**Camera-navigated robotic lawn mower for small gardens**

**Who and why**
- Owners of small gardens want the lawn kept short without burying a boundary wire.
- We build garden machines on our own lines, with our own tool room. 60,000 a year justifies dedicated tools.

**Mowing**
- Cover a 250 m² lawn within a day, recharging as needed.
- Cut at least 180 mm wide.
- Let the owner set the cutting height, at least from 25 to 50 mm.
- Run 50 minutes per charge from an 18 V pack, at 54 W on average.

**Ground**
- Climb, descend and brake on 35 % slopes of wet grass.
- Cross edges and roots 40 mm high.

**Size and mass**
- At most 660 × 420 × 300 mm.
- At most 10.5 kg, so that one person can carry it.

**Environment**
- Outdoors for five seasons, in sun, rain and wet clippings.
- IP56; owners hose it down.

**Safety**
- IEC 60335-2-107: a manual stop on top, detection of lifting, tilting and obstacles, and blades at rest within 2 s.

**Dock (existing product)**
- The mower drives in nose first.
- The dock's two contacts meet it 153 mm above the ground, 105 mm to each side of the centre line, and carry 3 A.

**Service**
- The owner changes blades and battery with ordinary hand tools.

**Cost**
- Factory cost of €190 at most, for a shop price below €600.

**Design reasoning**

## What slope, edge and lawn ask for

I plan for 9.4 kg, or 92 N, with the centre of mass an estimated 73 mm behind the drive axle and 135 mm high.

- **Climbing 35 %:** gravity takes 30.5 N and rolling in grass about 7 N. On two wheels of 103 mm radius that is 37.5 / 2 × 0.103 = 1.9 N m each.
- **A 40 mm edge:** each drive wheel carries 36 N at a lever of √(103² − 63²) = 82 mm, so it needs 2.9 N m briefly.
- **The lawn:** at 200°/s the wheels give 0.36 m/s. A 0.2 m cut for 50 minutes sweeps 216 m² before overlap and turns, so 250 m² takes about two charges.

Each wheel is therefore rated at 2.2 N m, with a 4.5 N m peak.

## Which wheels drive, and what cuts

| Choice | Taken | Rejected, and why |
|---|---|---|
| Running gear | Two driven front wheels, one rear caster | Four driven wheels: two more motors and gearboxes. Rear drive: small casters would meet each edge first |
| Wheel drive | Flat spur gearbox, motor 89 mm ahead of the axle | Planetary gearmotor on the axle: about 90 mm long, in the 60 mm between tub wall and deck well |
| Cutter | Three swinging blades on a disc | Rigid bar: passes every blow to the spindle |
| Height setting | Knob and cam | Motorised lift: another motor, driver and sensor against the cost limit |

Climbing leaves only about 56 N on the drive wheels, so the tyres need a grip of 37.5 / 56 = 0.67. That calls for 16 mm spikes rather than a plain tread.

## A gearbox beside a wet deck

Stages of 12:66, 12:48 and 14:58 give 91:1. The 20 W motor delivers 0.055 N m at 3,500 rpm; at about 90 % efficiency the wheel gets 4.5 N m.

At that peak the last mesh carries 4.5 / 0.029 = 155 N. Over 7 mm of shared face, the tooth root sees about 155 / (7 × 1 × 0.3) = 74 MPa, so both gears there are sintered steel. The middle mesh carries 45 N over 5 mm, or 30 MPa at peak and 15 MPa at rated load. The first cluster is acetal, which runs quietly; whether its teeth last five seasons at that stress in a warm gearbox isn't shown, and must be worked out. The motor pinion is brass.

The axle runs in two ball bearings behind a lip seal. Its flats have 0.12 mm of room in the gear and 0.24 mm in the wheel, so every part slides on. The price is about 6° of lost motion, or 11 mm at the tread, on each reversal.

## A deck that follows the ground

Two equal links, 74 mm between pivots, keep the disc level from 20 to 60 mm. The knob turns 280° in eight steps of about 5 mm. Its cam lifts a yoke on which the upper link merely rests, so the deck can ride up over a root: 11 mm from the highest setting and 51 mm from the lowest.

The cam lifts only one arm of the yoke. A truss joins the arms so that the other follows.

The blade tips sweep 200 mm. At 2,800 rpm a 3.5 g blade pulls with 0.0035 × 0.082 × 293² = 25 N on its shoulder screw. A 50 W motor drives the disc directly, from a closed cup.

## Keeping the tail down

Facing down a 35 % slope and braking at 1 m/s², the caster would keep (73 × 0.944 − 135 × 0.432) / 335 × 92 = 3 N, little more than its own weight of 2.2 N, and a tail that lifts there uncovers the turning blades. With the nose downhill the controller therefore brakes, and starts backwards, at 0.5 m/s² at most: the caster then keeps (73 × 0.944 − 135 × 0.381) / 335 × 92 = 4.8 N, and stopping takes 0.13 m.

A 0.5 kg bar just ahead of the caster gives (277 × 0.944 − 115 × 0.381) / 335 × 5 = 3.2 N of these 4.8 N. Without it, 1.6 N would be left, less than the caster weighs, and its stem would drop as if the mower were lifted. Moving the 0.4 kg battery back instead, by the 48 mm to the bar's place, would shift the centre of mass only 2 mm.

The caster's 86 mm wheel turns under a floor 92 mm high, so it can hardly grow without cutting into the dry box.

## Seeing, touching and stopping

Two cameras look out from 250 mm above the ground. Their view meets the lawn about 0.3 m ahead of the nose; a bumper with 4 mm of travel covers what lies nearer. Its springs give an estimated 10 to 18 N and absorb about 0.06 J of the 0.6 J at full speed. The cameras must slow the mower first. The rest goes into the end stops, whose pins and slots must still be calculated for that blow.

The caster's stem drops 5 mm when the tail is lifted, and a Hall sensor sees it. A tilt sensor covers the nose. The red stop cap is 44 × 82 mm and has two sensor channels.

## One dry box

Tub and lid enclose the control boards. The deck's mechanism lies in a wet well moulded into the tub, so of its moving parts only the cam's stem passes through, in a chimney that an O-ring seals to the lid. Eighteen screws close the lid. None fits beside the wheels, where 166 mm stays unscrewed, so the lid has a deep edge there.

| Pieces | Material | Process and what it asks |
|---|---|---|
| Shell | ABS, 3.5 mm | Injection moulded from the nose; the wall suits a flow of about 600 mm |
| Brow, top and stop panels, stop cap | ASA | Injection moulded; colour must last in sun |
| Bumper, skirt, guard | PP | Injection moulded; takes knocks |
| Tub, wheels, blade motor's cup | PP-GF30 | Injection moulded; draft, side cores in the tub |
| Lid, gear case, links, disc | PA6-GF30 | Injection moulded; bearing seats bored afterwards |
| Drive tyres | TPE | Overmoulded on the wheels |
| Two larger gears, blade hub | Sintered steel, stainless for the hub | Pressed; no undercuts |
| Blades, charging plates | Stainless steel | Stamped; blades hardened and ground |
| Camera bar | Aluminium A380 | Die cast, tapped; holds both cameras in line |
| Counterweight | Mild steel | Sawn, drilled, zinc plated |

ABS is a cost decision: the shell is a large moulding, and ASA costs more. Motors, battery, cameras, bearings, O-rings, lip seals and screws are bought.

## Wiring, building and servicing

The main board stands over the battery. Leads end in keyed plugs, and those to the lid have slack so that it can be lifted. The blade motor's cable loops through the well between two grommets.

The gearboxes go into the tub from above, and the axles follow from outside, because they project through the wall. Then come deck, caster, counterweight, main board and the finished lid; battery and hatch; shell, bumper and knob; wheels, guard and disc. The owner reaches the battery through four screws and each blade through one.

## Check against the brief

| Target | Verdict |
|---|---|
| 250 m² in a day | Met by calculation: about two charges, with a little over an hour at 3 A between them |
| 180 mm cut | Met: 200 mm |
| 25 to 50 mm height | Met: 20 to 60 mm |
| 50 min, 18 V, 54 W | Met by calculation with new 3 Ah cells: of 18 × 3 = 54 Wh, the 50 minutes take 45 Wh and leave 9 Wh for the way to the dock, to be tested. Cells of 2.5 Ah have the same size and cost less, but their 45 Wh would leave nothing. Below 45 / 54 = 83 % of its capacity the pack falls short, so the season in which it needs replacing must be worked out from the cells' ageing |
| 35 % slope | Torque met: 1.9 of 2.2 N m. Grip and braking to be tested |
| 40 mm edge | **Missed at the caster**, which follows over about 27 mm with a grip of 0.7. It needs a wheel of at least 86 × 40 / 27 = 127 mm, to be tested, with a higher tub floor, which takes room from the dry box, and a longer skirt, which the wheel would otherwise rub. The drive wheels have the torque, but their spikes must hook over the edge: to be tested |
| Size | Met: about 600 × 380 × 272 mm, of 660 × 420 × 300 mm |
| 10.5 kg | Met by estimate: 9.4 kg |
| IP56, five seasons | To be tested; ABS weathers worse than the ASA beside it, and if the shell fails, it must become ASA too |
| IEC 60335-2-107, 2 s stop | To be tested |
| Dock contacts | Met: plates centred at 153 mm, spanning 105 mm on each side; the plugs behind them are rated at 4 A, for 3 A |
| Owner service | Met: four cross-head screws and a plug for the battery, one screw with a 3 mm hexagon socket for each blade |
| €190 | Not costed: parts, tools and assembly must be priced before release. Served by the hand-set height, ABS shell, single caster and our own gearboxes |

A strip about 90 mm wide stays uncut along walls. Two more doubts stay open. On the steepest braked descent, the caster's 4.8 N is only about twice its own weight, so false lift alarms must be tested; if they come, the bar must be heavier. The one-sided lift may let the cut tilt as the yoke creeps: that creep must be calculated, and the truss stiffened if it is too much.

## A small caster

The model that follows still has the 86 mm caster wheel. It holds up release, unless the buyer accepts 27 mm at the tail.

design.py (build123d, millimetres) builds the pieces and their assembly, and ends with product, the parts list, where each made piece names the folder of its shop programs. Its other words: bodies: what moves as one, the first standing still; joins: how the copies of a body hold; joints: a tree, each at 0 in the pose drawn; stops: copies that meet at the end of a range; loops: pins that close a linkage; couples: gears, screws, belts and cables; followers: pushed along until they touch; rolls: how it runs on the floor; springs: their two ends; cables: drawn only; order: each copy with the way it comes from, and how far; show: about six seconds of the product at work; along: threaded on before the wire is fixed; yearly: how many are made in a year; spec: the ratings, loads, sizes and flows of such a product; drives: what moves each axis. Part 1 of 4:

FILE: design.py
"""Camera-navigated robotic lawn mower: two driven front wheels, a caster, and a floating deck with three blades."""
import math
from bisect import bisect
from functools import cache
from itertools import accumulate

from build123d import *

# The origin lies on the floor under the drive axle; x runs to the tail, y to the mower's right.

SIDES = (-1, 1)
WALL = 3
SEAM = 0.5
CORNER, ROOT = WALL / 2, 1                   # radii in the mouldings' inside corners: between walls, and at ribs and bosses
LEAD_IN = 20                                 # degrees, at the mouth of each bore that takes an O-ring
DRAFT, FIT_DRAFT = 0.6, 0.52                 # degrees, on bosses, ribs and hidden walls, and in seats and bores
SLOPE = math.tan(math.radians(DRAFT))
PILOT = {2.2: 1.9, 2.9: 2.3, 3.5: 2.8, 4.2: 3.3}    # cored holes for thread-forming screws
CLEAR = {2.2: 2.6, 2.9: 3.3, 3.5: 4, 4.2: 4.7}
BOSS = {2.2: 4.6, 2.9: 6, 3.5: 7.2, 4.2: 8.4}

# ---- Skin. An outline is the right half of a plan, from the middle of the nose to the middle of the tail.
HEM, NOSE_EDGE, ARCH_R = 60, 159, 114
SHELL_WALL = 3.5                             # ABS runs from nose to tail in this wall
FLANK = {
    55: [(-195, 0), (-192, 50), (-186, 94), (-177, 124), (-154, 155), (-116, 185), (-60, 189), (0, 189), (60, 189), (108, 184), (136, 173), (170, 168), (250, 163), (305, 154), (350, 135), (382, 100), (396, 50), (400, 0)],
    110: [(-194, 0), (-191, 50), (-185, 93), (-176, 122), (-152, 152), (-113, 182), (-59, 187), (0, 187), (59, 187), (106, 181), (135, 169), (170, 164), (250, 160), (301, 151), (345, 131), (375, 98), (388, 50), (392, 0)],
    164: [(-192, 0), (-189, 50), (-183, 91), (-174, 119), (-148, 149), (-104, 177), (-56, 184), (0, 185), (56, 184), (99, 175), (131, 162), (170, 158), (250, 155), (297, 146), (339, 127), (368, 96), (381, 50), (385, 0)],
    192: [(-183, 0), (-179, 48), (-172, 86), (-161, 111), (-137, 139), (-98, 164), (-54, 177), (0, 181), (52, 177), (93, 164), (127, 156), (170, 153), (250, 150), (294, 141), (334, 123), (362, 93), (374, 49), (378, 0)],
    218: [(-172, 0), (-168, 46), (-159, 81), (-147, 101), (-124, 125), (-90, 147), (-50, 164), (0, 174), (48, 165), (88, 152), (124, 148), (170, 146), (248, 142), (290, 134), (327, 116), (352, 89), (363, 47), (366, 0)],
    242: [(-156, 0), (-152, 44), (-144, 75), (-132, 91), (-111, 110), (-82, 128), (-46, 141), (0, 147), (44, 143), (84, 140), (122, 140), (170, 138), (246, 134), (286, 126), (319, 109), (342, 85), (352, 45), (355, 0)]}
# A roof is a row of y, and for each x the heights there.
BONNET = ((0, 60, 100, 125, 155, 195), (
    (-205, 163, 162, 160, 158, 156, 154), (-180, 171, 170, 167, 165, 164, 163), (-140, 183, 183, 185, 188, 192, 194),
    (-105, 192, 194, 198, 203, 211, 215), (-65, 204, 205, 210, 217, 228, 233), (-15, 218, 218, 220, 225, 236, 241),
    (30, 224, 224, 224, 225, 231, 235), (65, 226, 226, 226, 225, 223, 221), (110, 228, 228, 227, 224, 218, 211),
    (260, 228, 228, 226, 223, 217, 209), (330, 225, 224, 221, 218, 213, 205), (410, 213, 212, 210, 207, 203, 197)))
CROWN = ((0, 45, 86, 130), (
    (-145, 235, 235, 234, 231), (-105, 241, 240, 238, 233), (-55, 248, 246, 242, 234), (20, 254, 251, 243, 233),
    (145, 255, 251, 244, 233), (240, 248, 246, 241, 233), (300, 241, 240, 237, 232), (345, 236, 235, 233, 229)))
BELT = ((196, 139), (400, 187))              # the shell's rising lower edge, as x, z
LEG_X = 166                                  # where that edge comes down to the hem
TOP_PLAN = [(-136, 0), (-135.5, 38), (-133, 71), (-118, 97), (-90, 112), (-60, 118), (-30, 121), (60, 123), (170, 121), (250, 117), (298, 106), (323, 80), (331, 40), (333, 0)]
BROW_TOP, BROW_END, RIM_FOOT = 231, -30, 220
BROW_SHAPE = [(15, 3), (14, 3), (10, 4), (7, 7), (5, 6), (3, 4), (2, 2)]    # at each point of TOP_PLAN: how far the wall leans in, how far the apron runs out
BROW_Y, BROW_Z, BROW_X = 80, 214, -100       # its two screws
GRILLE_SLOTS, GRILLE_PITCH = 23, 3
BUMPER = {
    55: [(-196, 0), (-193, 45), (-188, 85), (-177, 121), (-151, 155), (-116, 186), (-95, 198)],
    122: [(-195, 0), (-192, 45), (-187, 85), (-176, 120), (-149, 153), (-111, 181), (-92, 191)],
    134: [(-193, 0), (-190, 45), (-185, 85), (-175, 119), (-149, 152), (-109, 179), (-91, 189)],
    164: [(-193, 0), (-190, 45), (-185, 85), (-174, 118), (-148, 149), (-104, 177), (-90, 184)]}
TWILL_PANEL, TWILL_PITCH = [(-149, 50), (149, 50), (149, 98, 25), (126, 122, 25), (-126, 122, 25), (-149, 98, 25)], 8
# The bumper leads the shell's nose by more than its travel. Each of its two arms slides, with a slot, on a pin under a bracket of the tub
BUMP_TRAVEL, BUMP_GAP = 4, 1
ARM_X, ARM_Y, ARM_TOP, ARM_T, ARM_END = -160, 75, 98, 3.8, -132.5
ARM_PIN_FOOT, BRACKET_X = ARM_TOP - ARM_T - 0.3, -168
BUMP_MAGNET, BUMP_MAGNET_X, BUMP_MAGNET_Z = (12, 2), -140, 95.6
BUMP_SPRING_X, BUMP_SPRING_Z = -184.5, 105
BUMP_SPRING = (0.7, 8, BRACKET_X - BUMP_SPRING_X)            # wire, outside, fitted length
SLOT_FLOOR, SLOT_Y = 149, (55, 152)
PLATE_T, BAR_T, TAB_T, LUG_T = 2, 3, 3, 0.8
PLATE_Z = SLOT_FLOOR + BAR_T
PLATE_SCREWS = [(-170, 86), (-159, 118)]
NOSE_SCREW, TERMINAL = (-175, 28), (-166, 106)
# Each ring of the skirt: its height at the front edge, its rise per mm, and its plan.
SKIRT_X = 158
SKIRT = [
    (55, 0, [(150, 163), (200, 162), (250, 160), (300, 153), (340, 141), (368, 122), (386, 95), (396, 50), (400, 0)]),
    (94, 0, [(150, 160), (200, 159), (250, 157), (300, 151), (339, 139), (366, 120), (384, 93), (394, 49), (398, 0)]),
    (116, 0.2, [(150, 156), (200, 152), (248, 147), (289, 137), (318, 123), (340, 104), (355, 81), (364, 44), (367, 0)]),
    (127, 0.225, [(150, 156.5), (200, 154.5), (250, 150.5), (296, 141.5), (328.5, 128.5), (353.5, 106), (366.5, 82.5), (374.5, 46), (377.5, 0)]),
    (188, 0, [(150, 148.5), (200, 147.5), (249, 145.5), (293, 137.5), (325.5, 124.5), (350.5, 103), (363.5, 80.5), (371.5, 45), (374.5, 0)])]
SKIRT_TOP = 185
SKIRT_SCREWS = [(282, 123), (336, 78)]
# Top: the well under the black cover and the stop panel
WELL_X, WELL_Y, CONSOLE = (-58, 299), 87, 220
COVER_X = (-52, 146)
HINGE_X, HINGE_Z, HINGE_Y, HINGE_EYE = -41, 236.6, 50, 5.7
HINGE_BLOCK_Y, HINGE_BLOCK_T = HINGE_Y + 4.2, 4
COVER_OPEN, COVER_STOP = 100, (-45.6, 45)
HINGE_SLOTS, HINGE_DEPTH = ((0, 12), (30.3, 34)), 7          # for each block's tenon and hook, behind the hinge
CONSOLE_SCREWS = [(-15, 68), (126, 68)]
STOP_PANEL_SCREWS = [(162, 62), (276, 56)]
STOP_X, STOP_SIZE, STOP_TOP, STOP_TRAVEL, STOP_POST_Y, PLINTH_TOP = 211, (44, 82), 269, 4, 26, 258
KEYPAD_X, KEYPAD_SIZE = 98, (68, 104)
POD_X, POD_FOOT, POD_LEAN = (-128.5, -110, -61.5), 229, 2
POD_WIDTH = [(68, 56, 270, 10), (70, 57, 272, 10), (59, 55, 250, 4)]    # at each POD_X: half width below, above, top, corner
POD_SCREWS = [(-113, 58.5), (-72, 47)]
POD_LEGS, POD_THREAD = [(-89, 22), (-73, 22)], (3, 9, 11)    # M3, its depth and the hole's
POD_CABLE_X, POD_BASE = -81, (224, 227)
LENS_Y, LENS_Z, LAMP_Z, CAMERA_SEAT, CAMERA_HOLE = 39, 250, 255.5, 18, 10.5
LENS_GLAND, LENS_GLAND_X = 15.36, (7.6, 9.5, 10.8)    # the bore for each lens's O-ring; its floor, the start of its lead-in and its mouth

# ---- Chassis
FLOOR, RIM, LID_STEP, LID_TOP, BULGE_FOOT = 92, 150, 163, 208, 62
TUB_FRONT, TUB_SIDE, TUB_WAIST, TUB_TAIL, BULGE_Y, BULGE_END = -128, 134, 109, 318, 86, 40
BULGE_ROUND, LID_HAUNCH = (24, 39), 178      # the radii of each bulge's ends; the top of the lid's edge beside the wheels
FLANGE, FLANGE_T = 6, 4
LID_SCREWS = [(-135.5, 22), (-135.5, 95), (-108, 141.5), (58, 132), (92, 116.5), (160, 116.5), (240, 116.5), (302, 93.5), (325, 46)]
MOUNTS = [(-149, 55, 160), (200, 129, 190)]  # rubber mounts of the shell, as x, y and top of the tower
HATCH_X, HATCH_SIZE, BAY_SIZE, BAY_TOP = 229, (74, 168), (60.2, 112.2), 142
HATCH_SCREW = (29, 77)
HATCH_RIM, HATCH_RIM_TOP = (63, 115), 107    # it stiffens the hatch and carries its seal
GLAND, GLAND_Z, HATCH_CORD = 2, (97.4, 100.5), 2.5    # the gap round that rim, its foot and top, and the cord that is squeezed in it
BATTERY, BATTERY_Y = (58, 84, 43), -13       # three 18650 cells on two, with the protection board at their end
WEIGHT, WEIGHT_X, WEIGHT_Z = (20, 170, 20), 277, 105    # a steel bar ahead of the caster keeps the tail down on slopes
WEIGHT_SCREW, WEIGHT_HOLE, WEIGHT_TOP = (WEIGHT_X, 70), 9.5, WEIGHT_Z + WEIGHT[2]
PIT_X, PIT_Y, PIT_TOP = (-26, 98, 132), 69, (193, 168)    # the wet well of the deck, with a step in its roof
PIT_GROMMET, CAP_GROMMET, BAY_LEAD = (116, 44), (80, -12), (229, 40)
MAIN_BOARD, MAIN_HOLE, MAIN_Z = (84, 170), (20, 50), 155
VISION_X, VISION_BOARD, VISION_HOLE, VISION_Z = -62, (54, 130), (22, 48), 178
PANEL_BOARD, PANEL_HOLE, PANEL_Z = (56, 92), (23, 41), 211.8
STOP_BOARD, STOP_BOARD_Z, STOP_PLUG, HALL_HOLE = (30, 34), LID_TOP - 5.4, 11, 11
HALL_BOARD, HALL_SENSOR, HALL_PLUG = (46, 11), 2.5, 18.6                 # its sensors lie toward one edge, its socket at one end
BUMP_BOARD_X, BUMP_BOARD_Z, LIFT_BOARD_Z = -118.5, 100, LID_STEP - 8
SPEAKER, VENT, BOARD_T, BOARD_HOLE, SMALL_HOLE = (-55, 73), (116, -44), 1.6, 3.2, 2.4
# The sockets on each board, from its middle
MAIN_PLUGS = {"left motor": (-35, -67), "left bump": (-35, -43), "vision": (-35, -27), "panel": (-35, -7), "blade motor": (-35, 11), "blade hall": (-35, 26), "right bump": (-35, 43),
              "right motor": (-35, 69), "charge": (35, 66), "rain": (35, 4), "lift": (35, -9), "stop": (35, -22), "battery": (0, 40)}
VISION_PLUGS = {"main": (20, -30), "left camera": (-20, -14), "right camera": (-20, 14), "lamp": (-20, -32), "speaker": (-8, 57)}
VISION_MODULE, PANEL_PLUG = (6, 14, 34, 48, 11), (-2, -34)
LCD_X, LCD_SIZE, KEY_X, KEY_YS = 88, (22, 52), 114, (-27, -9, 9, 27)
# The shell's charging and rain leads plug from below into two sockets on the lid's flange, whose own leads enter by grommets
SOCKETS, SOCKET_D, LID_GROMMETS = [(-148, 0), (331, 70)], 16, [(-113.5, 30), (301, 34)]
SOCKET_EARS, PLUG_TURNS = (180, 21), (180, -70)      # the way each socket's ear stands out from the flange, and each plug's lead leaves
BLADE_LEAD, SOCKET_LEAD = 5.5, 4.5
RAIN_X, RAIN_Y, RAIN_Z = 339, 50, 206

# ---- Wheels and their drives
WHEEL_R, TYRE_R, RIM_R, RING_R = 103, 87, 80.7, (75, 78)
WHEEL_Y, WHEEL_W, COLUMNS, SPOKES = 143, 43, 26, 5
COVER_SCREW_R, CAP_R, WIDTH = 55, 21.5, 380
GEARBOX_Y, GEARBOX_ROOM, GEARBOX_NOSE = 94, 21, 34
STAGES = [(0.6, 12, 66), (1, 12, 48), (1, 14, 58)]                     # module, pinion, wheel
SHIFT, BACKLASH = 0.3, 0.14
SHAFT_X = [-sum(m * (a + b) / 2 for m, a, b in STAGES[k:]) for k in range(4)]    # motor, two clusters, axle
GEAR_PIN = 4
CASE_SCREWS = [(-107, 19.5), (-62, 26.5), (-20, 29.5)]
NOSE_R, NOSE_SCREW_R = 24, 17.5
MOTOR_D, MOTOR_L, MOTOR_HOLE_R = 42, 46, 15
AXLE_D, AXLE_FLATS, GEAR_SEAT, GEAR_FLATS, AXLE_TIP = 12, 9, 10, 8.4, 8
AXLE_ENDS, HUB_SEAT = (-2.5, 80), 54                                     # from the gearbox's inner face
CASTER_X, TRAIL, CASTER_R, CASTER_W, ROD_D, ROD_BEND = 298, 37, 43, 48, 8, 10
CASTER_LEG_Y, CASTER_KNEE, CASTER_SEAT, CASTER_TOP = 35, 78, 100, 134
CASTER_DROP = 5                              # the stem falls by this when the mower is lifted
STEM_TOP = CASTER_TOP + CASTER_DROP
BUSH_BORE = ROD_D + 0.3                      # the stem must fall freely in the bushes once they are pressed in
CASTER_THREAD, CASTER_BEARING, CASTER_BEARING_Z = (4, 12, 14), (8, 22, 7), 5     # M4, its depth and the hole's

# ---- Deck. Its pieces are drawn with the links level, at a cutting height of 40.
CUT_HEIGHTS, FLOAT = (20, 40, 60), 9         # the deck floats by this angle of its links
PIVOT_X, PIVOT_Z, LINK_L, LINK_Y, LINK_T, LINK_H = -13, (104, 140), 74, 46, 4, 7
PIN_D, PIN_GROOVE, PIN_GROOVE_W = 6, 5, 0.75
SPINDLE_X, CUP_FOOT, CUP_TOP, CUP_R = 88, 61, 118, 33
BLADE_MOTOR_D, BLADE_MOTOR_L, BLADE_HOLE_R = 57, 46, 21
CAP_SCREW_R = 37
CUP_GLAND, CUP_GLAND_Z = 62.6, (CUP_TOP - 4.1, CUP_TOP - 1.5)            # the bore for the cap's O-ring; its floor and the start of its lead-in
DISC_R, BLADE_R, HUB_SCREW_R = 81, 72, 11
BLADE, BLADE_SLOT, BLADE_REACH = (36.5, 17.8, 0.9), (10.8, 7), 27.5
HINGE_PLATE_X, HINGE_PLATE_Y, HINGE_SCREW = (-38, -4), 64, (-32.5, 50)
CAM_X, CAM_R, RIB_T, KNOB_TURN, CLICKS = 22, (16.6, 19, 23), 3, 280, 9
FINGER_D, FORK = 4, 3.78                                                 # the fork's two fingers, and how far each stands from its middle
KNOB_R, KNOB_Z, KNOB_TOP, PEG = 28, 226, 245, 14
DETENT_R, DETENT_FOOT, BALL_D, NOTCH = 21, 212, 6, 2.8
LINK_SET = math.degrees(math.asin((CUT_HEIGHTS[2] - CUT_HEIGHTS[1]) / LINK_L))     # the deck stands at its highest setting
LIFT_RATIO = -2 * LINK_SET / KNOB_TURN

# ---- Features


def cut(*tools):
    add(list(tools), mode=Mode.SUBTRACT)


def keep(tool):
    add(tool, mode=Mode.INTERSECT)


def pairs(points):
    """Each point and its mirror image in y."""
    return [(p[0], side * p[1], *p[2:]) for p in points for side in SIDES]


def polar(r, count, start=0.0, x=0.0):
    return [(x + r * math.cos(a := math.radians(start + 360 * k / count)), r * math.sin(a)) for k in range(count)]


def corners(half_x, half_y, x=0.0):
    return pairs([(x - half_x, half_y), (x + half_x, half_y)])


def whole(half):
    """The corners (x, y, radius) of a symmetric outline, from those with y > 0, listed from the front."""
    return [(x, -y, r) for x, y, r in half] + half[::-1]


def rect(x0, x1, y0, y1, r=0.0):
    return [(x0, y0, r), (x1, y0, r), (x1, y1, r), (x0, y1, r)]


def panel(x, size, r=0.0):
    return rect(x - size[0] / 2, x + size[0] / 2, -size[1] / 2, size[1] / 2, r)


def outline(points, grow=0.0):
    """A face on the XY plane from anticlockwise corners (x, y, radius), moved outward by grow."""
    spots, runs = [Vector(p[0], p[1]) for p in points], []
    for k, point in enumerate(points):
        come, go = (spots[k] - spots[k - 1]).normalized(), (spots[(k + 1) % len(spots)] - spots[k]).normalized()
        turn = math.atan2(come.cross(go).Z, come.dot(go))
        out = Vector(come.Y + go.Y, -come.X - go.X).normalized()
        tip, way = spots[k] + out * (grow / math.cos(turn / 2)), math.copysign(1, turn)
        r = max(point[2] + way * grow, 0.8) if point[2:] and point[2] and abs(turn) > 1e-6 else 0
        reach = r * math.tan(abs(turn) / 2)
        runs.append((tip - come * reach, tip - out * (way * r * (1 / math.cos(turn / 2) - 1)), tip + go * reach) if r else (tip,))
    edges = []
    for run, after in zip(runs, runs[1:] + runs[:1]):
        edges += [Edge.make_three_point_arc(*run)] if len(run) > 1 else []
        edges += [Edge.make_line(run[-1], after[0])] if (run[-1] - after[0]).length > 1e-6 else []
    return Face(Wire(edges))


def prism(points, z0, z1, draft=DRAFT, grow=0.0):
    """An outline extruded from z0, where it has its size, to z1; it narrows by draft on the way, or widens if that is negative."""
    foot = Pos(0, 0, z0) * outline(points, grow)
    if not draft:
        return Solid.extrude(foot, (0, 0, z1 - z0))
    top = Pos(0, 0, z1) * outline(points, grow - abs(z1 - z0) * math.tan(math.radians(draft)))
    return Solid.make_loft([foot.outer_wire(), top.outer_wire()], ruled=True)


def along_x(points, x0, x1, draft=0.0, grow=0.0):
    """A prism whose corners are (y, z)."""
    return Plane.YZ * prism(points, x0, x1, draft, grow)


def along_y(points, y0, y1, draft=0.0, grow=0.0):
    """A prism whose corners are (x, z)."""
    return Plane.XZ * prism(points, -y0, -y1, draft, grow)


def block(x0, x1, y0, y1, z0, z1):
    return Solid.make_box(abs(x1 - x0), abs(y1 - y0), abs(z1 - z0), Plane((min(x0, x1), min(y0, y1), min(z0, z1))))


def rod(d, start, end, draft=0.0):
    """A cylinder of diameter d at start, which narrows by draft toward end."""
    run = Vector(end) - Vector(start)
    plane = Plane(start, z_dir=run)
    if not draft:
        return Solid.make_cylinder(d / 2, run.length, plane)
    return Solid.make_cone(d / 2, d / 2 - run.length * math.tan(math.radians(draft)), run.length, plane)


def posts(points, d, z0, z1, draft=0.0):
    return [rod(d, (p[0], p[1], z0), (p[0], p[1], z1), draft) for p in points]


def bosses(points, screw, mouth, root):
    return posts(points, BOSS[screw], mouth, root, -DRAFT)


def pilots(points, screw, mouth, bottom):
    return posts(points, PILOT[screw], mouth, bottom, FIT_DRAFT)


def turned(*profile):
    """A solid of revolution about Z from anticlockwise corners (r, z) or (r, z, radius)."""
    return Solid.revolve(Plane.XZ * outline(profile), 360, Axis.Z)


def ring(inner, outer, z0, z1):
    return turned((inner / 2, z0), (outer / 2, z0), (outer / 2, z1), (inner / 2, z1))


def flatted(d, across, z0, z1, draft=0.0):
    """A round bar with two flats, which face +X and -X."""
    return rod(d, (0, 0, z0), (0, 0, z1), draft) & prism(rect(-across / 2, across / 2, -d, d), z0, z1, draft)


def around(solid, count, start=0.0):
    return [Rot(0, 0, start + 360 * k / count) * solid for k in range(count)]


def sector(inner, outer, z0, z1, start, angle):
    return Rot(0, 0, start) * Solid.revolve(Plane.XZ * outline([(inner, z0), (outer, z0), (outer - 0.1, z1), (inner + 0.1, z1)]), angle, Axis.Z)


def both(solid):
    return [solid, solid.mirror(Plane.XZ)]


def domed(solid, r, end=-1):
    """A solid with the edge of its top rounded, or of its bottom if end is 0."""
    return solid.fillet(r, solid.edges().group_by(Axis.Z)[end])


def inside_corners(builder, low=-math.inf, high=math.inf):
    """The sharp inside corners of a part that lie wholly between two heights."""
    beside = {}
    for face in builder.faces():
        for edge in face.edges():
            beside.setdefault(edge, []).append(face)
    return ShapeList(edge for edge, faces in beside.items() if len(faces) == 2 and all(low - 0.01 < (edge @ t).Z < high + 0.01 for t in (0, 0.5, 1))
                     and faces[0].normal_at(edge @ 0.5).cross(faces[1].normal_at(edge @ 0.5)).dot(edge % 0.5) < -0.5)


def blend(solids, within):
    """Solids with their inside corners rounded, as far as they lie within another: a fillet that ends short of a rounded edge."""
    with BuildPart() as joint:
        add(solids)
        fillet(inside_corners(joint), CORNER)
        keep(within)
    return joint.part


# ---- Sculpted bodies


def eased(knots, values, t):
    """The value at t of a smooth curve through the given ones, which never overshoots them."""
    rates = [(b - a) / (v - u) for a, b, u, v in zip(values, values[1:], knots, knots[1:])]
    slopes = [rates[0], *(2 * p * q / (p + q) if p * q > 0 else 0 for p, q in zip(rates, rates[1:])), rates[-1]]
    k = min(max(bisect(knots, t) - 1, 0), len(knots) - 2)
    step = knots[k + 1] - knots[k]
    s = (t - knots[k]) / step
    return (1 + 2 * s) * (1 - s) ** 2 * values[k] + s * (1 - s) ** 2 * step * slopes[k] + s * s * (3 - 2 * s) * values[k + 1] + s * s * (s - 1) * step * slopes[k + 1]


def spaced(first, last, count):
    return [first + (last - first) * k / (count - 1) for k in range(count)]


def chords(points):
    return [0, *accumulate(math.dist(a[:2], b[:2]) for a, b in zip(points, points[1:]))]


def normals(half):
    """The outward direction at each point of a half outline."""
    spots, ways = [Vector(p[0], p[1]) for p in half], []
    ends = [Vector(spots[1].X, -spots[1].Y) if not half[0][1] else spots[0] * 2 - spots[1], Vector(spots[-2].X, -spots[-2].Y) if not half[-1][1] else spots[-1] * 2 - spots[-2]]
    for a, b, c in zip([ends[0], *spots], spots, [*spots[1:], ends[1]]):
        run = ((b - a) / (b - a).length ** 2 + (c - b) / (c - b).length ** 2).normalized()
        ways.append((-run.Y, run.X))
    return ways


def inset(half, depth):
    depths = depth if isinstance(depth, list) else [depth] * len(half)
    return [(p[0] - d * n[0], p[1] - d * n[1]) for p, n, d in zip(half, normals(half), depths)]


def girdle(half, z, steps=None, rise=0.0):
    """A closed smooth line through a half outline and its mirror image; an end off the centre line is closed straight."""
    ways, edges = normals(half), []
    for side in SIDES:
        points = [Vector(x, side * y, z + rise * (x - half[0][0])) for x, y in half]
        tangents = [Vector(n[1], -side * n[0], rise * n[1]) for n in (ways[0], ways[-1])]
        edges.append(Edge.make_spline(points, tangents, parameters=steps or chords(half), scale=False))
    return Wire(edges + [Edge.make_line(edges[0] @ end, edges[1] @ end) for end in (0, 1) if abs(half[-end][1]) > 1e-6])


def plan_at(table, z):
    return [tuple(eased(list(table), [plan[k][axis] for plan in table.values()], z) for axis in (0, 1)) for k in range(len(table[min(table)]))]


def flank(table, wall=0.0, count=15):
    """The body through the plans of a table, or what lies wall inside it."""
    rings, past = [], 0.5 * wall
    for z in spaced(min(table) - past, max(table) + past, count):
        plan, above = plan_at(table, z), plan_at(table, z + 1)
        lean = [(p[0] - q[0]) * n[0] + (p[1] - q[1]) * n[1] for p, q, n in zip(plan, above, normals(plan))]
        rings.append(girdle(inset(plan, [wall * math.hypot(1, v) for v in lean]), z, chords(table[min(table)])))
    return Solid.make_loft(rings)


def height(roof, x, y):
    across, rows = roof
    heights = [eased([row[0] for row in rows], [row[k + 1] for row in rows], x) for k in range(len(across))]
    return eased([-across[1], *across], [heights[1], *heights], abs(y))


@cache
def under(roof, wall=0.0):
    """All that lies more than wall under a roof."""
    across, rows = roof
    sections, edge, foot = [], across[-1] + 0.3 * wall, 40 - wall
    for x in spaced(rows[0][0] - 0.3 * wall, rows[-1][0] + 0.3 * wall, 22):
        line = [Vector(x, y, (z := height(roof, x, y)) - wall * math.hypot(1, height(roof, x + 1, y) - z, height(roof, x, abs(y) + 1) - z)) for y in spaced(-edge, edge, 15)]
        base = [line[-1], Vector(x, edge, foot), Vector(x, -edge, foot), line[0]]
        sections.append(Wire([Edge.make_spline(line, parameters=list(range(15))), *(Edge.make_line(a, b) for a, b in zip(base, base[1:]))]))
    return Solid.make_loft(sections)


@cache
def shell_body(wall=0.0):
    return flank(FLANK, wall) & under(BONNET, wall)


def column(half, z0, z1, draft=0.0):
    """A smooth outline, true at z0, that narrows by draft on its way to z1."""
    return Solid.make_loft([girdle(half, z0), girdle(inset(half, abs(z1 - z0) * math.tan(math.radians(draft))), z1, chords(half))], ruled=True)


def opening(gap):
    """The shell's opening for the brow's apron and the top panel."""
    plan = inset(TOP_PLAN, [gap - apron for _, apron in BROW_SHAPE] + [gap - 1.5] * (len(TOP_PLAN) - len(BROW_SHAPE)))
    return Solid.extrude(Face(girdle(plan, 170)), (0, 0, 80))


def wheel_arch():
    """The cut for both wheels: a round top on two legs that spread a little."""
    x, spread = -3, 3
    a, b = Vector(x - ARCH_R, -220, WHEEL_R + 4), Vector(x + ARCH_R - 1, -220, WHEEL_R + 4)
    feet = [b, Vector(b.X + spread, -220, 45), Vector(a.X - spread, -220, 45), a]
    line = Wire([Edge.make_three_point_arc(a, (x, -220, WHEEL_R + ARCH_R), b), *(Edge.make_line(p, q) for p, q in zip(feet, feet[1:]))])
    return Solid.extrude(Face(line), (0, 440, 0))


# ---- Shell, bumper and skirt


def nose_screws():
    return pairs(PLATE_SCREWS + [NOSE_SCREW])


def ceiling(roof, x, y):
    """What lies below the middle of a roof's wall near x, y; it trims a boss that hangs there."""
    z = height(roof, x, y)
    up = Vector(z - height(roof, x + 1, y), (height(roof, x, y - 1) - height(roof, x, y + 1)) / 2, 1)
    return Plane(Vector(x, y, z) - up.normalized() * WALL / 2, x_dir=(1, 0, -up.X), z_dir=up) * block(-60, 60, -60, 60, -100, 0)


def make_shell():
    with BuildPart() as shell:
        add(shell_body())
        cut(shell_body(SHELL_WALL))
        fillet(inside_corners(shell), SHELL_WALL / 2)
        cut(opening(0))
        cut(wheel_arch())
        # Lower edge: the nose with its tooth between the contact slots, the legs behind the wheels, and the belt line
        tooth = SLOT_Y[0]
        cut(along_x([(-210, 45), (210, 45), (210, NOSE_EDGE), (tooth + 2, NOSE_EDGE), (tooth - 4, NOSE_EDGE - 6), (4 - tooth, NOSE_EDGE - 6), (-tooth - 2, NOSE_EDGE), (-210, NOSE_EDGE)], -210, -80))
        (knee_x, knee_z), (tail_x, tail_z) = BELT
        cut(along_y([(80, 45), (420, 45), (420, tail_z + 5), (knee_x - 9, knee_z - 2, 16), (LEG_X, HEM), (80, HEM)], -210, 210))
        cut(*both(Solid.make_loft([Wire.make_polygon([(x - 12, y + 1.5, z), (x + 3, y - 2.6, z), (x + 3, y + 6, z)]) for x, y, z in ((LEG_X - 1, 168.3, 55), (knee_x - 9, 164.3, 134))], ruled=True)))
        # A clip box inside each leg, which runs out into the leaning wall
        clip = [(116, 166, 1.5), (132, 160.5, 1.5), (139, 182), (123, 187)]
        add(both((prism(clip, 84, 190, -DRAFT) - prism(clip, 84, 190, DRAFT, -1.2)) & flank(FLANK, WALL / 2)))
        # Rain slot, and the seam round the rear shoulder
        cut(prism(rect(RAIN_X - 12, RAIN_X + 5, -42, 42, 4), 212, 232, -2))
        seam = [(200, 116), (215, 133), (255, 135), (295, 126), (325, 110), (346, 86), (356, 47), (359, 0)]
        cut((column(seam, 205, 235) - column(inset(seam, 1), 204, 236) - under(BONNET, 0.5)) & block(204, 400, -160, 160, 200, 240))
        # Bosses for contacts, skirt and rain sensor, and posts for the rubber mounts
        seats = [*((*p, 3.5, PLATE_Z + PLATE_T) for p in PLATE_SCREWS), (*NOSE_SCREW, 3.5, PLATE_Z), (RAIN_X + 2, RAIN_Y, 2.9, RAIN_Z),
                 *((*p, 4.2, SKIRT_TOP - 1) for p in SKIRT_SCREWS), *((x, y, 4.2, top - 7.5) for x, y, top in MOUNTS)]
        inside = lambda x, y: height(BONNET, x, y) - WALL / 2
        hanging = []
        for x, y, screw, mouth in pairs(seats):
            post = bosses([(x, y)], screw, mouth, 235)[0]
            if (x, abs(y), mouth + 7.5) in MOUNTS:
                post += posts([(x, y)], 9.6, mouth + 11.5, 235, -DRAFT) + [prism(rect(x - a, x + a, y - b, y + b), mouth + 11.5, 235, -DRAFT) for a, b in ((6.5, 0.6), (0.6, 6.5))]
            hanging.append(post & ceiling(BONNET, x, y))
        add(hanging)
        cut(*(pilots([(x, y)], screw, mouth, inside(x, y) - 2.5)[0] for x, y, screw, mouth in pairs(seats)))
    return shell.part


def tab(x, y, top, free, root, half=6.7, thick=TAB_T):
    """A screw tab along X, of that thickness at its hole, with a web down each side and draft toward its free end."""
    (low, foot), inner = (top - thick, top - 12), half - 2
    channel = [(y - half, foot), (y - inner, foot), (y - inner, low), (y + inner, low), (y + inner, foot), (y + half, foot), (y + half, top), (y - half, top)]
    return along_x(channel, free, root, -DRAFT, -abs(free - x) * SLOPE)


def twill_groove(body, middle):
    """A shallow V that runs at 45 degrees over the front of a body, through y = middle at z = 90."""
    front = lambda y, z, depth: body.find_intersection_points(Axis((-220, y, z), (1, 0, 0)))[0][0] + Vector(depth, 0, 0)
    heights = spaced(max(56, -65 - middle), min(124, 245 - middle), 5)
    return Solid.make_loft([Wire.make_polygon([front(middle + z - 90 + dy, z, depth) for dy, depth in ((-2.6, -0.4), (0, 0.9), (2.6, -0.4))]) for z in heights])


def arm_holes(top):
    """In each arm, the slot whose ends stop the bumper's travel, and the magnet's pocket."""
    reach, half = BOSS[4.2] / 2 + 0.06, BOSS[4.2] / 2 + 0.25
    slot = prism(rect(ARM_X - BUMP_TRAVEL - reach, ARM_X + reach, ARM_Y - half, ARM_Y + half, reach), ARM_TOP - ARM_T - 1, top, 0)
    return both(slot) + posts(pairs([(BUMP_MAGNET_X, ARM_Y)]), BUMP_MAGNET[0] - 0.08, BUMP_MAGNET_Z, top)


def make_bumper():
    slot_in, slot_out = SLOT_Y
    top = [(-205, NOSE_EDGE - BUMP_GAP), (-slot_out, NOSE_EDGE - BUMP_GAP), (9 - slot_out, SLOT_FLOOR, 8), (-slot_in, SLOT_FLOOR), (5 - slot_in, SLOT_FLOOR + 3)]
    notch = [(-205, HEM - 0.5), (-123, HEM - 0.5), (-116, HEM + 8, 6)]
    front_view = notch + [(-p[0], *p[1:]) for p in notch[::-1] + top] + top[::-1]
    with BuildPart() as bumper:
        add(flank(BUMPER, 0, 12))
        # The raised panel, with diagonal grooves for its twill
        proud = flank(BUMPER, -1.5, 12)
        add(proud & along_x(TWILL_PANEL, -140, -205, 2))
        cut(*(twill_groove(proud, y) for y in range(-156, 165, TWILL_PITCH)))
        cut(flank(BUMPER, WALL, 12))
        keep(along_x(front_view, -96, -205, DRAFT))
        cut(wheel_arch())
        # Two arms, each under a seat and peg for its spring, and the clip box with its tongue in the middle
        inside = []
        for y in (-ARM_Y, ARM_Y):
            seat = Vector(BUMP_SPRING_X, y, BUMP_SPRING_Z)
            inside += [tab(ARM_X, y, ARM_TOP, ARM_END, -205, 12, ARM_T), rod(BUMP_SPRING[1] + 0.6, seat, seat - (8, 0, 0), -1).fuse(rod(6.2, seat, seat + (8, 0, 0), 3))]
        inside.append(along_x(rect(-17, 17, 72, 84, 2), -165, -205, -1) + along_x(rect(-7, 7, 71, 73), -169, -205, -1) - along_x(rect(-15, 15, 74, 82, 1), -164, -205, 1))
        middle = flank(BUMPER, WALL / 2, 12)
        add([feature & middle for feature in inside])
        cut(*arm_holes(ARM_TOP + 1), *(rod(3, (BUMP_SPRING_X + 8, y, BUMP_SPRING_Z), (BUMP_SPRING_X - 1, y, BUMP_SPRING_Z), 1) for y in (-ARM_Y, ARM_Y)))
    return bumper.part


def skirt_body(wall=0.0):
    """The skirt's body, with its knee and waist broken by narrow facets."""
    rings = [SKIRT[0]]
    for before, here, after in zip(SKIRT, SKIRT[1:3], SKIRT[2:]):
        for other in (before, after):
            mix = lambda a, b: a + 0.08 * (b - a)
            rings.append((mix(here[0], other[0]), mix(here[1], other[1]), [(mix(p[0], q[0]), mix(p[1], q[1])) for p, q in zip(here[2], other[2])]))
    rings += SKIRT[3:]
    past = [-wall / 2] + [0] * (len(rings) - 2) + [wall / 2]
    return Solid.make_loft([girdle(inset(plan, wall), z + dz, chords(SKIRT[0][2]), rise) for (z, rise, plan), dz in zip(rings, past)], ruled=True)


def make_skirt():
    window = [(-48, 108, 10), (48, 108, 10), (44, 149, 8), (-44, 149, 8)]
    rise = (410 - SKIRT_X) * SLOPE
    with BuildPart() as skirt:
        add(skirt_body())
        # Three ribs on each side, the frame of the rear opening and the type plate
        raised = [along_y([(155, z - 1.7), (end + 4, z - 1.7 + 1), (end, z + 1.7 - 1), (155, z + 1.7)], -180, 180, grow=0.6) for z, end in ((84, 257), (77, 262), (70, 267))]
        raised += [along_x(window, 355, 410, 2, 5.5), along_x(rect(-48, 48, 68, 88, 2), 385, 410, 2)]
        proud = skirt_body(-1.2)
        add([feature & proud for feature in raised])
        cut(skirt_body(WALL + 0.2))
        keep(along_y([(SKIRT_X, HEM - 1), (410, HEM - 1 + rise), (410, SKIRT_TOP - 0.5), (SKIRT_X, SKIRT_TOP - 0.5 + rise)], -180, 180))
        # Where the flanks run nearly along the pull, a tapering bevel on the inner edges of hem and top lets the mould shut at an angle
        for front, level, way in ((161.4, HEM - 1, 1), (147.8, SKIRT_TOP - 0.5 + rise, -1)):
            path = [(SKIRT_X + run, front - taper, level + way * run * SLOPE) for run, taper in ((0, 0), (80, 4), (100, 6.6))]
            cut(*both(Solid.make_loft([Wire.make_polygon([(x, y + 1, z - way), (x, y - 5, z + 5 * way), (x, y - 5, z - way)]) for x, y, z in path], ruled=True)))
        # Inside: a grip round the top of the opening, the screw tabs, and a ledge that joins them
        middle = skirt_body(WALL / 2)
        add(along_x(window, 353, 400, -2.6, 2.1) & along_y([(353, 146), (392, 120), (392, 160), (353, 160)], -60, 60) & middle)
        cut(along_x(window, 350, 410, -2))
        (x0, y0), (x1, y1) = SKIRT_SCREWS
        shelf = along_x(rect(40, 130, SKIRT_TOP - 7.5, SKIRT_TOP - 5.5), x0, 400, -DRAFT)
        ledges = [shelf & prism(plan, 170, SKIRT_TOP, 0) for plan in ([(x1 - 1, y1 + 6), (400, y1 + 6), (400, y0 - 6), (x0 + 12, y0 - 6), (319, 103, 60)], [(356, 48), (400, 46), (400, y1 - 6), (x1 + 10, y1 - 6)])]
        add([feature & middle for feature in (*(tab(x, y, SKIRT_TOP - 1, x - 7, 400) for x, y in pairs(SKIRT_SCREWS)), *(half for ledge in ledges for half in both(ledge)))])
        cut(*posts(pairs(SKIRT_SCREWS), CLEAR[4.2], SKIRT_TOP - 6, SKIRT_TOP))
    return skirt.part


def make_contact_bar():
    """Closes the slots from behind and carries the charging plates."""
    edge = [(-183, 0), (-182, 30), (-180, 58), (-178, 86), (-169, 117), (-148, 139), (-133, 147)]
    back = [(-166, 0), (-166, 30), (-165, 58), (-160, 82), (-151, 108), (-138, 128), (-128, 139)]

    def strip(front, rear, z0, z1):
        arc = lambda line: [(x, -y, 40) for x, y in line[-2:0:-1]] + [(x, y, 40) for x, y in line[1:-1]]
        return prism([(rear[-1][0], -rear[-1][1]), *arc(rear), rear[-1], front[-1], *arc(front)[::-1], (front[-1][0], -front[-1][1])], z0, z1, DRAFT * (z1 - z0 > WALL))
    with BuildPart() as bar:
        add(strip(edge, back, SLOT_FLOOR, PLATE_Z))
        add(strip(inset(back, -2.6), inset(back, -0.5), PLATE_Z, NOSE_EDGE + 3))
        add(both(prism([(-191, 60, 1), (-180, 60), (-178, 72), (-191, 71, 1)], PLATE_Z, NOSE_EDGE - 1) - prism(rect(-187.5, -170, 62.5, 69), PLATE_Z, NOSE_EDGE, -DRAFT)))
        add(both(prism([(-191, 60, 1), (-178, 60), (-176, 72), (-191, 71, 1)], SLOT_FLOOR + 0.7, PLATE_Z, 0)))
        cut(*posts(nose_screws(), CLEAR[3.5], SLOT_FLOOR, PLATE_Z), *posts(pairs([TERMINAL]), 7, SLOT_FLOOR, PLATE_Z))
    return bar.part


CHARGING_PLATE = [(-190, 73, 1.5), (-165.5, 73, 1.5), (-163.5, 86, 20), (-154, 110, 20), (-146, 125, 2), (-162, 142, 4), (-182, 124, 22)]
TERMINAL_HOLE = 3.4                          # the lead's lug is bolted to the plate alone, so that no plastic carries the contact's pressure


def make_charging_plate():
    with BuildPart() as plate:
        extrude(outline(CHARGING_PLATE), PLATE_T)
        with Locations(*PLATE_SCREWS):
            Hole(CLEAR[3.5] / 2)
        with Locations(TERMINAL):
            Hole(TERMINAL_HOLE / 2)
    return plate.part


def make_shell_mount():
    """A grommet in the tower's top, with the shell's post through it."""
    with BuildPart() as mount:
        add(turned((BOSS[4.2] / 2, -8), (9, -8, 1), (9, -4), (7, -4), (7, 0), (9, 0), (9, 4, 1), (BOSS[4.2] / 2, 4)))
    return mount.part


# ---- Brow, top panel, black cover and stop button


def brow_body(wall=2.8):
    """The wall under the front of the top panel, which sweeps out into an apron on the bonnet."""
    edge, count = Edge.make_spline(TOP_PLAN, [(0, 1), (0, -1)], parameters=chords(TOP_PLAN), scale=False), len(BROW_SHAPE)
    runs, sections = chords(TOP_PLAN), []
    for run in spaced(-runs[count - 1], runs[count - 1], 25):
        spot, way = edge @ (abs(run) / edge.length), edge % (abs(run) / edge.length)
        lean, apron = (eased(runs[:count], [shape[k] for shape in BROW_SHAPE], abs(run)) for k in (0, 1))
        at = lambda out, z=0.0: (spot.X - way.Y * out, math.copysign(spot.Y + way.X * out, run), z)
        ground = lambda out: height(BONNET, *at(out)[:2])
        handles = [(0.3, BROW_TOP + 1), (-0.6 * lean, (BROW_TOP + ground(0)) / 2), (-1.3 * lean, ground(-1.3 * lean) + 2), (-1.5 * lean, ground(-1.5 * lean)), (apron + 2, ground(apron + 2))]
        line = [tuple(sum(math.comb(4, k) * t ** k * (1 - t) ** (4 - k) * p[axis] for k, p in enumerate(handles)) for axis in (0, 1)) for t in spaced(0, 1, 7)]
        back = [(out - wall * n[0], z - wall * n[1]) for (out, z), n in zip(line, normals(line))]
        curves = [Edge.make_spline([at(*p) for p in points], parameters=list(range(7))) for points in (line, back)]
        sections.append(Wire([*curves, *(Edge.make_line(curves[0] @ end, curves[1] @ end) for end in (0, 1))]))
    return Solid.make_loft(sections)


def make_brow():
    with BuildPart() as brow:
        add(brow_body())
        add(both((rod(BOSS[3.5], (BROW_X, BROW_Y, BROW_Z), (-135, BROW_Y, BROW_Z), -1) - brow_body(1.4)).solids().sort_by(Axis.X)[-1]))
        keep(opening(SEAM))
        keep(along_y([(-150, 170), (BROW_END - 4, 170), (BROW_END - 4, BROW_TOP - 0.2), (-150, BROW_TOP - 1.4)], -140, 140))
        reach = GRILLE_PITCH * (GRILLE_SLOTS - 1) / 2
        slots = along_y([(-142, 181), (-123, 187.6), (-123, 194), (-142, 194)], -reach - 2, reach + 2)
        cut(*[along_x(rect(y - 0.9, y + 0.9, 180, 193), -142, -123.5, DRAFT) & slots for y in spaced(-reach, reach, GRILLE_SLOTS)])
        cut(*[rod(PILOT[3.5], (BROW_X, y, BROW_Z), (BROW_X - 19.5, y, BROW_Z), FIT_DRAFT) for y in (-BROW_Y, BROW_Y)])
    return brow.part


WELL = whole([(WELL_X[0], WELL_Y, 17), (WELL_X[1], WELL_Y, 40)])
POD_PLAN = whole([(x, size[0], 2) for x, size in zip(POD_X, POD_WIDTH)])
WELL_EDGE = 244                              # the height at which WELL has its size


def well(grow, z0, z1):
    return prism(WELL, z0, z1, -1, grow - (WELL_EDGE - z0) * math.tan(math.radians(1)))

def make_top_panel():
    with BuildPart() as top:
        add(column(inset(TOP_PLAN, -0.4), RIM_FOOT, 262, 2) & under(CROWN))
        cut(column(inset(TOP_PLAN, 2.4), RIM_FOOT - 1, 261, 2) & under(CROWN, WALL))
        fillet(inside_corners(top), CORNER)
        cut(along_y([(-150, 210), (BROW_END - 2, 210), (BROW_END - 3, BROW_TOP), (-150, BROW_TOP)], -140, 140))
        # The well with the console floor, and two forks for the brow's screws
        middle = under(CROWN, WALL / 2)
        add(domed(well(2.6, CONSOLE, 262), 2 * CORNER, 0) & middle)
        fillet(top.edges(Select.NEW), CORNER)
        add([prism(rect(BROW_X + 0.05, BROW_X + 2.8, y - 6.5, y + 6.5), BROW_Z - 5, 245, -DRAFT) & middle for y in (-BROW_Y, BROW_Y)])
        cut(*[along_x([(y - 2.2, BROW_Z - 6), (y + 2.2, BROW_Z - 6), (y + 2, BROW_Z + 2, 1.8), (y - 2, BROW_Z + 2, 1.8)], BROW_X - 2, BROW_X + 5) for y in (-BROW_Y, BROW_Y)])
        cut(domed(well(0, CONSOLE + WALL, 263), CORNER, 0))
        cut(prism(POD_PLAN, CONSOLE - 1, 262, -DRAFT, SEAM))
        # Console: rests and stops for the cover, the knob's bearing and stop, the detent's tube with its drain, and the keypad's window
        floor = CONSOLE + WALL
        add([post & under(CROWN, WALL + 0.1) for post in posts(pairs([(COVER_X[1] - 6, 80)]), 4, floor, 250, DRAFT)])
        add(both(prism(rect(COVER_STOP[0], COVER_STOP[0] + 12, COVER_STOP[1] - 1.1, COVER_STOP[1] + 1.1), floor, floor + 7)))
        add(posts([(CAM_X, 0)], 22, floor, KNOB_Z, DRAFT) + hinge_slots(CONSOLE, floor - HINGE_DEPTH, 1, 2.2))
        add(posts([(CAM_X + DETENT_R, 0)], 10, KNOB_Z - 0.6, floor, -DRAFT) + posts([(CAM_X + DETENT_R, 0)], 10.2, CONSOLE, CONSOLE - 10, DRAFT))
        add(Pos(CAM_X, 0) * sector(KNOB_R + 1, KNOB_R + 5, floor, KNOB_Z + 3, 180 - PEG / 2, PEG))
        cut(*posts([(CAM_X, 0)], 16.4, CONSOLE, KNOB_Z), *posts([(CAM_X + DETENT_R, 0)], BALL_D + 0.1, DETENT_FOOT, KNOB_Z, -DRAFT), *posts([(CAM_X + DETENT_R, 0)], 2.5, CONSOLE - 10, DETENT_FOOT))
        cut(prism(panel(KEYPAD_X, KEYPAD_SIZE, 8), CONSOLE, floor, 0, 0.6))
        # A tick for each cutting height
        cut(*(Pos(CAM_X, 0) * Rot(0, 0, turn) * prism(rect(KNOB_R + 6, KNOB_R + 12, -0.7, 0.7), floor, floor - 0.5, 10) for turn in spaced(0, KNOB_TURN, CLICKS)))
        cut(*posts(pairs(CONSOLE_SCREWS + STOP_PANEL_SCREWS), CLEAR[3.5], CONSOLE, floor), *hinge_slots(floor - HINGE_DEPTH, floor, -DRAFT))
        cut(*posts(pairs([(STOP_X, STOP_POST_Y)]), 5.9, CONSOLE, floor), *posts([(STOP_X, 0)], 12, CONSOLE, floor))
    return top.part


def hinge_slots(z0, z1, draft, grow=0.0):
    half = HINGE_BLOCK_T / 2 + 0.1
    return [slot for x0, x1 in HINGE_SLOTS for slot in both(prism(rect(HINGE_X + x0, HINGE_X + x1, HINGE_BLOCK_Y - half, HINGE_BLOCK_Y + half), z0, z1, draft, grow))]


def make_cover():
    with BuildPart() as cover:
        add(prism(whole([(COVER_X[0], WELL_Y - 0.7, 23), (COVER_X[1], WELL_Y - 0.7, 3)]), 236, 262, 1))
        keep(under(CROWN))
        cut(under(CROWN, WALL))
        # Two hinge ears
        for side in SIDES:
            ear = prism(rect(HINGE_X - 9, HINGE_X + 14, side * HINGE_Y - 1.6, side * HINGE_Y + 1.6), HINGE_Z - 7, 255, -DRAFT)
            add(ear & along_y([(HINGE_X - 6.5, HINGE_Z - 6.5, 5), (HINGE_X + 5, HINGE_Z - 6.5, 5), (HINGE_X + 13, 254), (HINGE_X - 8, 254)], -60, 60) & under(CROWN, WALL / 2))
        cut(rod(HINGE_EYE, (HINGE_X, -HINGE_Y - 3, HINGE_Z), (HINGE_X, HINGE_Y + 3, HINGE_Z)))
    return cover.part


def make_hinge_block():
    """A bracket with a stub pin to each side, whose axis is Y. Its tenon takes the thrust, and its hook snaps under the console."""
    ((t0, t1), (h0, h1)), foot, half = HINGE_SLOTS, CONSOLE + WALL - HINGE_Z, HINGE_BLOCK_T / 2
    low, root, stem, barb = foot - HINGE_DEPTH, foot + 8.5, 2.6, 0.6
    tenon = [(t0 + 0.1, foot), (t0 + 0.1, low + 1), (t0 + 1, low), (t1 - 1, low), (t1 - 0.1, low + 1), (t1 - 0.1, foot)]
    hook = [(h0 - 0.6, foot), (h0 - 0.6, root), (h1 - 0.1 - stem, root), (h1 - 0.1 - stem, low - 3.5), (h1 - 0.8, low - 3.5), (h1 + barb, low - 0.7), (h1 + barb, low - 0.15), (h1 - 0.1, low - 0.15)]
    with BuildPart() as hinge:
        add(along_y([(-2, foot), *tenon, *hook, (h1 - 0.1, root + 4.5), (6, 3), (-2, 3)], -half, half))
        add([rod(HINGE_EYE - 0.2, (0, 0, 0), (0, side * (half + 4), 0), DRAFT) for side in SIDES])
        cut(*(rod(2.2, (0, 0, 0), (0, side * (half + 4), 0), -DRAFT) for side in SIDES))
    return hinge.part


def plinth(wall=0.0):
    levels = [(237, 27), (244.5, 14.5), (251, 7), (PLINTH_TOP, 3)]
    rings = [Pos(0, 0, z - wall) * outline(panel(STOP_X, STOP_SIZE, 9), grow - 0.8 * wall).outer_wire() for z, grow in levels]
    return Solid.make_loft(rings)


def make_stop_panel():
    with BuildPart() as stop_panel:
        add(prism(whole([(COVER_X[1] + SEAM, WELL_Y - 0.7, 1), (WELL_X[1] - 0.7, WELL_Y - 0.7, 39)]), 232, 262, 1) & under(CROWN))
        add(plinth())
        cut(under(CROWN, WALL))
        cut(plinth(WALL))
        cut(prism(panel(STOP_X, STOP_SIZE, 9), PLINTH_TOP - 6, PLINTH_TOP + 1, 1, 0.5))
        # A finger notch behind the black cover
        cut(prism(rect(COVER_X[1] - 5, COVER_X[1] + 7, -42, 42, 5), 240, 262, -2) - under(CROWN, 1.4))
        add([bosses([p], 3.5, CONSOLE + WALL, 255)[0] & ceiling(CROWN, *p) for p in pairs(STOP_PANEL_SCREWS)])
        cut(*[pilots([p], 3.5, CONSOLE + WALL, height(CROWN, *p) - WALL + 0.5)[0] for p in pairs(STOP_PANEL_SCREWS)])
    return stop_panel.part


STOP_FOOT, STOP_SEAT = PLINTH_TOP - 5, STOP_TOP - 4     # the cap's lower edge, and its ceiling, which the springs press on


def make_stop_cap():
    plan, legs = panel(STOP_X, STOP_SIZE, 9), pairs([(STOP_X, STOP_POST_Y)])
    with BuildPart() as cap:
        add(prism(plan, STOP_FOOT, STOP_TOP - 3.5, 1.5))
        add(prism(plan, STOP_TOP - 3.5, STOP_TOP - 1.5, 40, -0.38))
        add(prism(plan, STOP_TOP - 1.5, STOP_TOP, 72, -2.06))
        cut(prism(plan, STOP_FOOT, STOP_SEAT, 1.5, -2.4))
        # A holder for the magnet, and two guide posts, whose roots stay inside the springs
        add(posts([(STOP_X, 0)], 9, LID_TOP + STOP_TRAVEL, STOP_TOP - 3, -DRAFT))
        fillet(inside_corners(cap, STOP_SEAT, STOP_SEAT), CORNER)
        add(posts(legs, 5.4, CONSOLE, STOP_SEAT + 1, -FIT_DRAFT))
        fillet(inside_corners(cap, STOP_SEAT, STOP_SEAT), ROOT / 2)
        cut(*pilots(legs, 2.9, CONSOLE, CONSOLE + 20))
        cut(Pos(STOP_X, 0, LID_TOP + STOP_TRAVEL) * turned((0, 0), (3.03, 0), (3.03, 3), (2.6, 3), (2.1, deep := STOP_SEAT - LID_TOP - STOP_TRAVEL), (0, deep)))
    return cap.part


# ---- Camera pod


def pod_section(k, wall=0.0):
    low, high, top, r = POD_WIDTH[k]
    foot = POD_FOOT - 2 * wall
    return [(-low - (POD_FOOT - foot) * 0.3, foot), (low + (POD_FOOT - foot) * 0.3, foot), (high, top, r), (-high, top, r)]


def pod_body(wall=0.0):
    stations = (POD_X[0] - 1 - wall, POD_X[1], POD_X[2] + 1 + wall)
    body = Solid.make_loft([(Plane.YZ.offset(x) * outline(pod_section(k, wall), -wall)).outer_wire() for k, x in enumerate(stations)], ruled=True)
    return body & prism(rect(POD_X[0], POD_X[2], -90, 90), POD_FOOT - wall, 275, POD_LEAN, wall * math.tan(math.radians(POD_LEAN)) - wall)


POD_FRONT = Pos(POD_X[0], 0, POD_FOOT) * Rot(0, POD_LEAN, 0) * Pos(0, 0, -POD_FOOT)    # the leaning front of the pod, at x = 0


def make_pod_hood():
    with BuildPart() as hood:
        add(pod_body())
        cut(pod_body(2.5))
        cut(POD_FRONT * along_x(pod_section(0, 4), -2, 4, grow=-4))
        # A pocket behind the window's upper edge takes the vestige of the face's gate
        lintel = POD_WIDTH[0][2] - 4
        cut(POD_FRONT * along_x([(-3, lintel - 1), (3, lintel - 1), (2.5, lintel + 0.7), (-2.5, lintel + 0.7)], 0.9, 4))
        add([post & pod_body(1.6) for post in bosses(pairs(POD_SCREWS), 2.9, POD_BASE[1], 270)])
        cut(*pilots(pairs(POD_SCREWS), 2.9, POD_BASE[1], POD_FOOT + 19))
    return hood.part


def make_pod_face():
    """The black front with two lens funnels, the lamp's window and three grooves; its face is at x = 0.4."""
    with BuildPart() as face:
        add(along_x(pod_section(0, 4), 0.4, 2.5, grow=-4.1) & block(0, 5, -80, 80, POD_FOOT + 0.2, 280))
        for y in (-LENS_Y, LENS_Y):
            window = rect(y - 11, y + 11, LENS_Z - 10, LENS_Z + 10, 4.5)
            add(along_x(window, 2.5, 6.5, 20, 1.4))
            cut(along_x(window, 0.4, 4.7, 22))
            # A collar with a lead-in for the O-ring round the lens
            floor, throat, mouth = ((x, y, LENS_Z) for x in LENS_GLAND_X)
            add(rod(19.4, (6.5, y, LENS_Z), mouth, 1))
            cut(rod(13.4, (4, y, LENS_Z), floor, -DRAFT), rod(LENS_GLAND, throat, floor, DRAFT), rod(LENS_GLAND, throat, mouth, -LEAD_IN))
        add(rod(6.4, (2.5, 0, LAMP_Z), (4.5, 0, LAMP_Z), 2))
        cut(along_x(rect(-4, 4, LAMP_Z - 1.8, LAMP_Z + 1.8, 1.6), 0, 1), rod(3.02, (0, 0, LAMP_Z), (5, 0, LAMP_Z), -DRAFT))
        cut(*[along_x(rect(-17, 17, z - 0.6, z + 0.6), 0, 1) for z in (LENS_Z - 6, LENS_Z - 3.5, LENS_Z - 1)])
    return face.part


# ---- Drive wheel. Its pieces have their axis along Z, with the inner face of the tyre at z = 0.
WEB, RIB_TOP, COVER_Z = (3, 6.4), 37, 39
HUB_TOP = GEARBOX_Y + AXLE_ENDS[1] - WHEEL_Y     # level with the axle's end, on which the washer seats
HUB_FOOT = GEARBOX_Y + HUB_SEAT - WHEEL_Y
WHEEL_RIM, TYRE_LIP = [(1, RIM_R), (WHEEL_W - 3, RIM_R + 0.4)], RING_R[1] + 0.6


def make_wheel():
    (z0, r0), (z1, r1) = WHEEL_RIM
    with BuildPart() as wheel:
        # Rim, web, and the skirt that keeps grass off the axle
        add(turned((0, WEB[0]), (24, WEB[0], CORNER), (24.2, -7), (26.6, -7), (27, WEB[0], CORNER), (r0 - 3, WEB[0], ROOT), (r0 - 2.4, z0), (r0, z0), (r1, z1), (r1 - 2.8, z1), (r0 - 2.8, WEB[1]), (0, WEB[1])))
        # Hub, ribs and bosses under the cover
        add(rod(17.8, (0, 0, WEB[1]), (0, 0, HUB_TOP), DRAFT))
        rib = prism(rect(8, RIM_R - 2, -1.3, 1.3), WEB[1], z1) - along_y([(0, HUB_TOP - 3.5), (CAP_R + 4, HUB_TOP - 3.5), (CAP_R + 16, z1 + 1), (0, z1 + 1)], -2, 2)
        add(around(rib, 2 * SPOKES))
        add(turned((COVER_SCREW_R - 1.3, WEB[1]), (COVER_SCREW_R + 1.3, WEB[1]), (COVER_SCREW_R + 1, RIB_TOP - 9), (COVER_SCREW_R - 1, RIB_TOP - 9)))
        screws = polar(COVER_SCREW_R, SPOKES, 180 / SPOKES)
        add(posts(screws, 11.6, WEB[1], RIB_TOP - 7, DRAFT))
        cut(*posts(screws, 11.6 + 2 * ROOT, RIB_TOP - 7, z1 + 1, -DRAFT))
        fillet(inside_corners(wheel, WEB[1]).filter_by(lambda edge: min((edge @ end).Z for end in (0, 1)) < WEB[1] + 0.01), ROOT)
        # The trim ring lies on the ribs, with room all round for the vestige of its gate
        cut(rod(2 * TYRE_LIP, (0, 0, RIB_TOP), (0, 0, z1), -DRAFT))
        cut(*posts(screws, 7.2, WEB[0], RIB_TOP - 10, DRAFT), *posts(screws, CLEAR[2.9], RIB_TOP - 10, RIB_TOP - 7))
        cut(rod(AXLE_D + 1.2, (0, 0, WEB[0]), (0, 0, HUB_FOOT), 12), Rot(0, 0, 90) * flatted(AXLE_D + 0.04, AXLE_FLATS + 0.04, HUB_FOOT, HUB_TOP))
    return wheel.part


SPIKE_ROWS = [(4.7, 21.5, 38.3), (12, 33)]   # across the tread, in the columns of three and of two
SPIKE = [(TYRE_R - 1, 6.5, 3.7), (WHEEL_R - 0.05, 2.6, 2.2)]    # foot and tip: radius, half length, half width


def make_tyre():
    (z0, r0), (z1, r1) = WHEEL_RIM
    with BuildPart() as tyre:
        add(turned((r0, z0), (r0, 0), (TYRE_R - 0.8, 0), (TYRE_R, 0.8), (TYRE_R, WHEEL_W - 0.8), (TYRE_R - 0.8, WHEEL_W), (TYRE_LIP, WHEEL_W), (TYRE_LIP, z1), (r1, z1)))
        for k, rows in enumerate(SPIKE_ROWS):
            for z in rows:
                foot, tip = (Plane.YZ.offset(r) * outline(rect(-a, a, z - b, z + b)) for r, a, b in SPIKE)
                add(around(Solid.make_loft([foot.outer_wire(), tip.outer_wire()], ruled=True), COLUMNS // 2, 360 / COLUMNS * k))
    return tyre.part


def make_trim_ring():
    """Lies on the wheel's ribs; the cover holds it down by its inner flange."""
    inner, outer = RING_R
    with BuildPart() as trim:
        add(turned((inner - 3, RIB_TOP), (outer, RIB_TOP), (outer - 0.1, WHEEL_W + 1.2, 1), (inner + 0.1, WHEEL_W + 1.2, 1), (inner, COVER_Z), (inner - 3, COVER_Z)))
    return trim.part
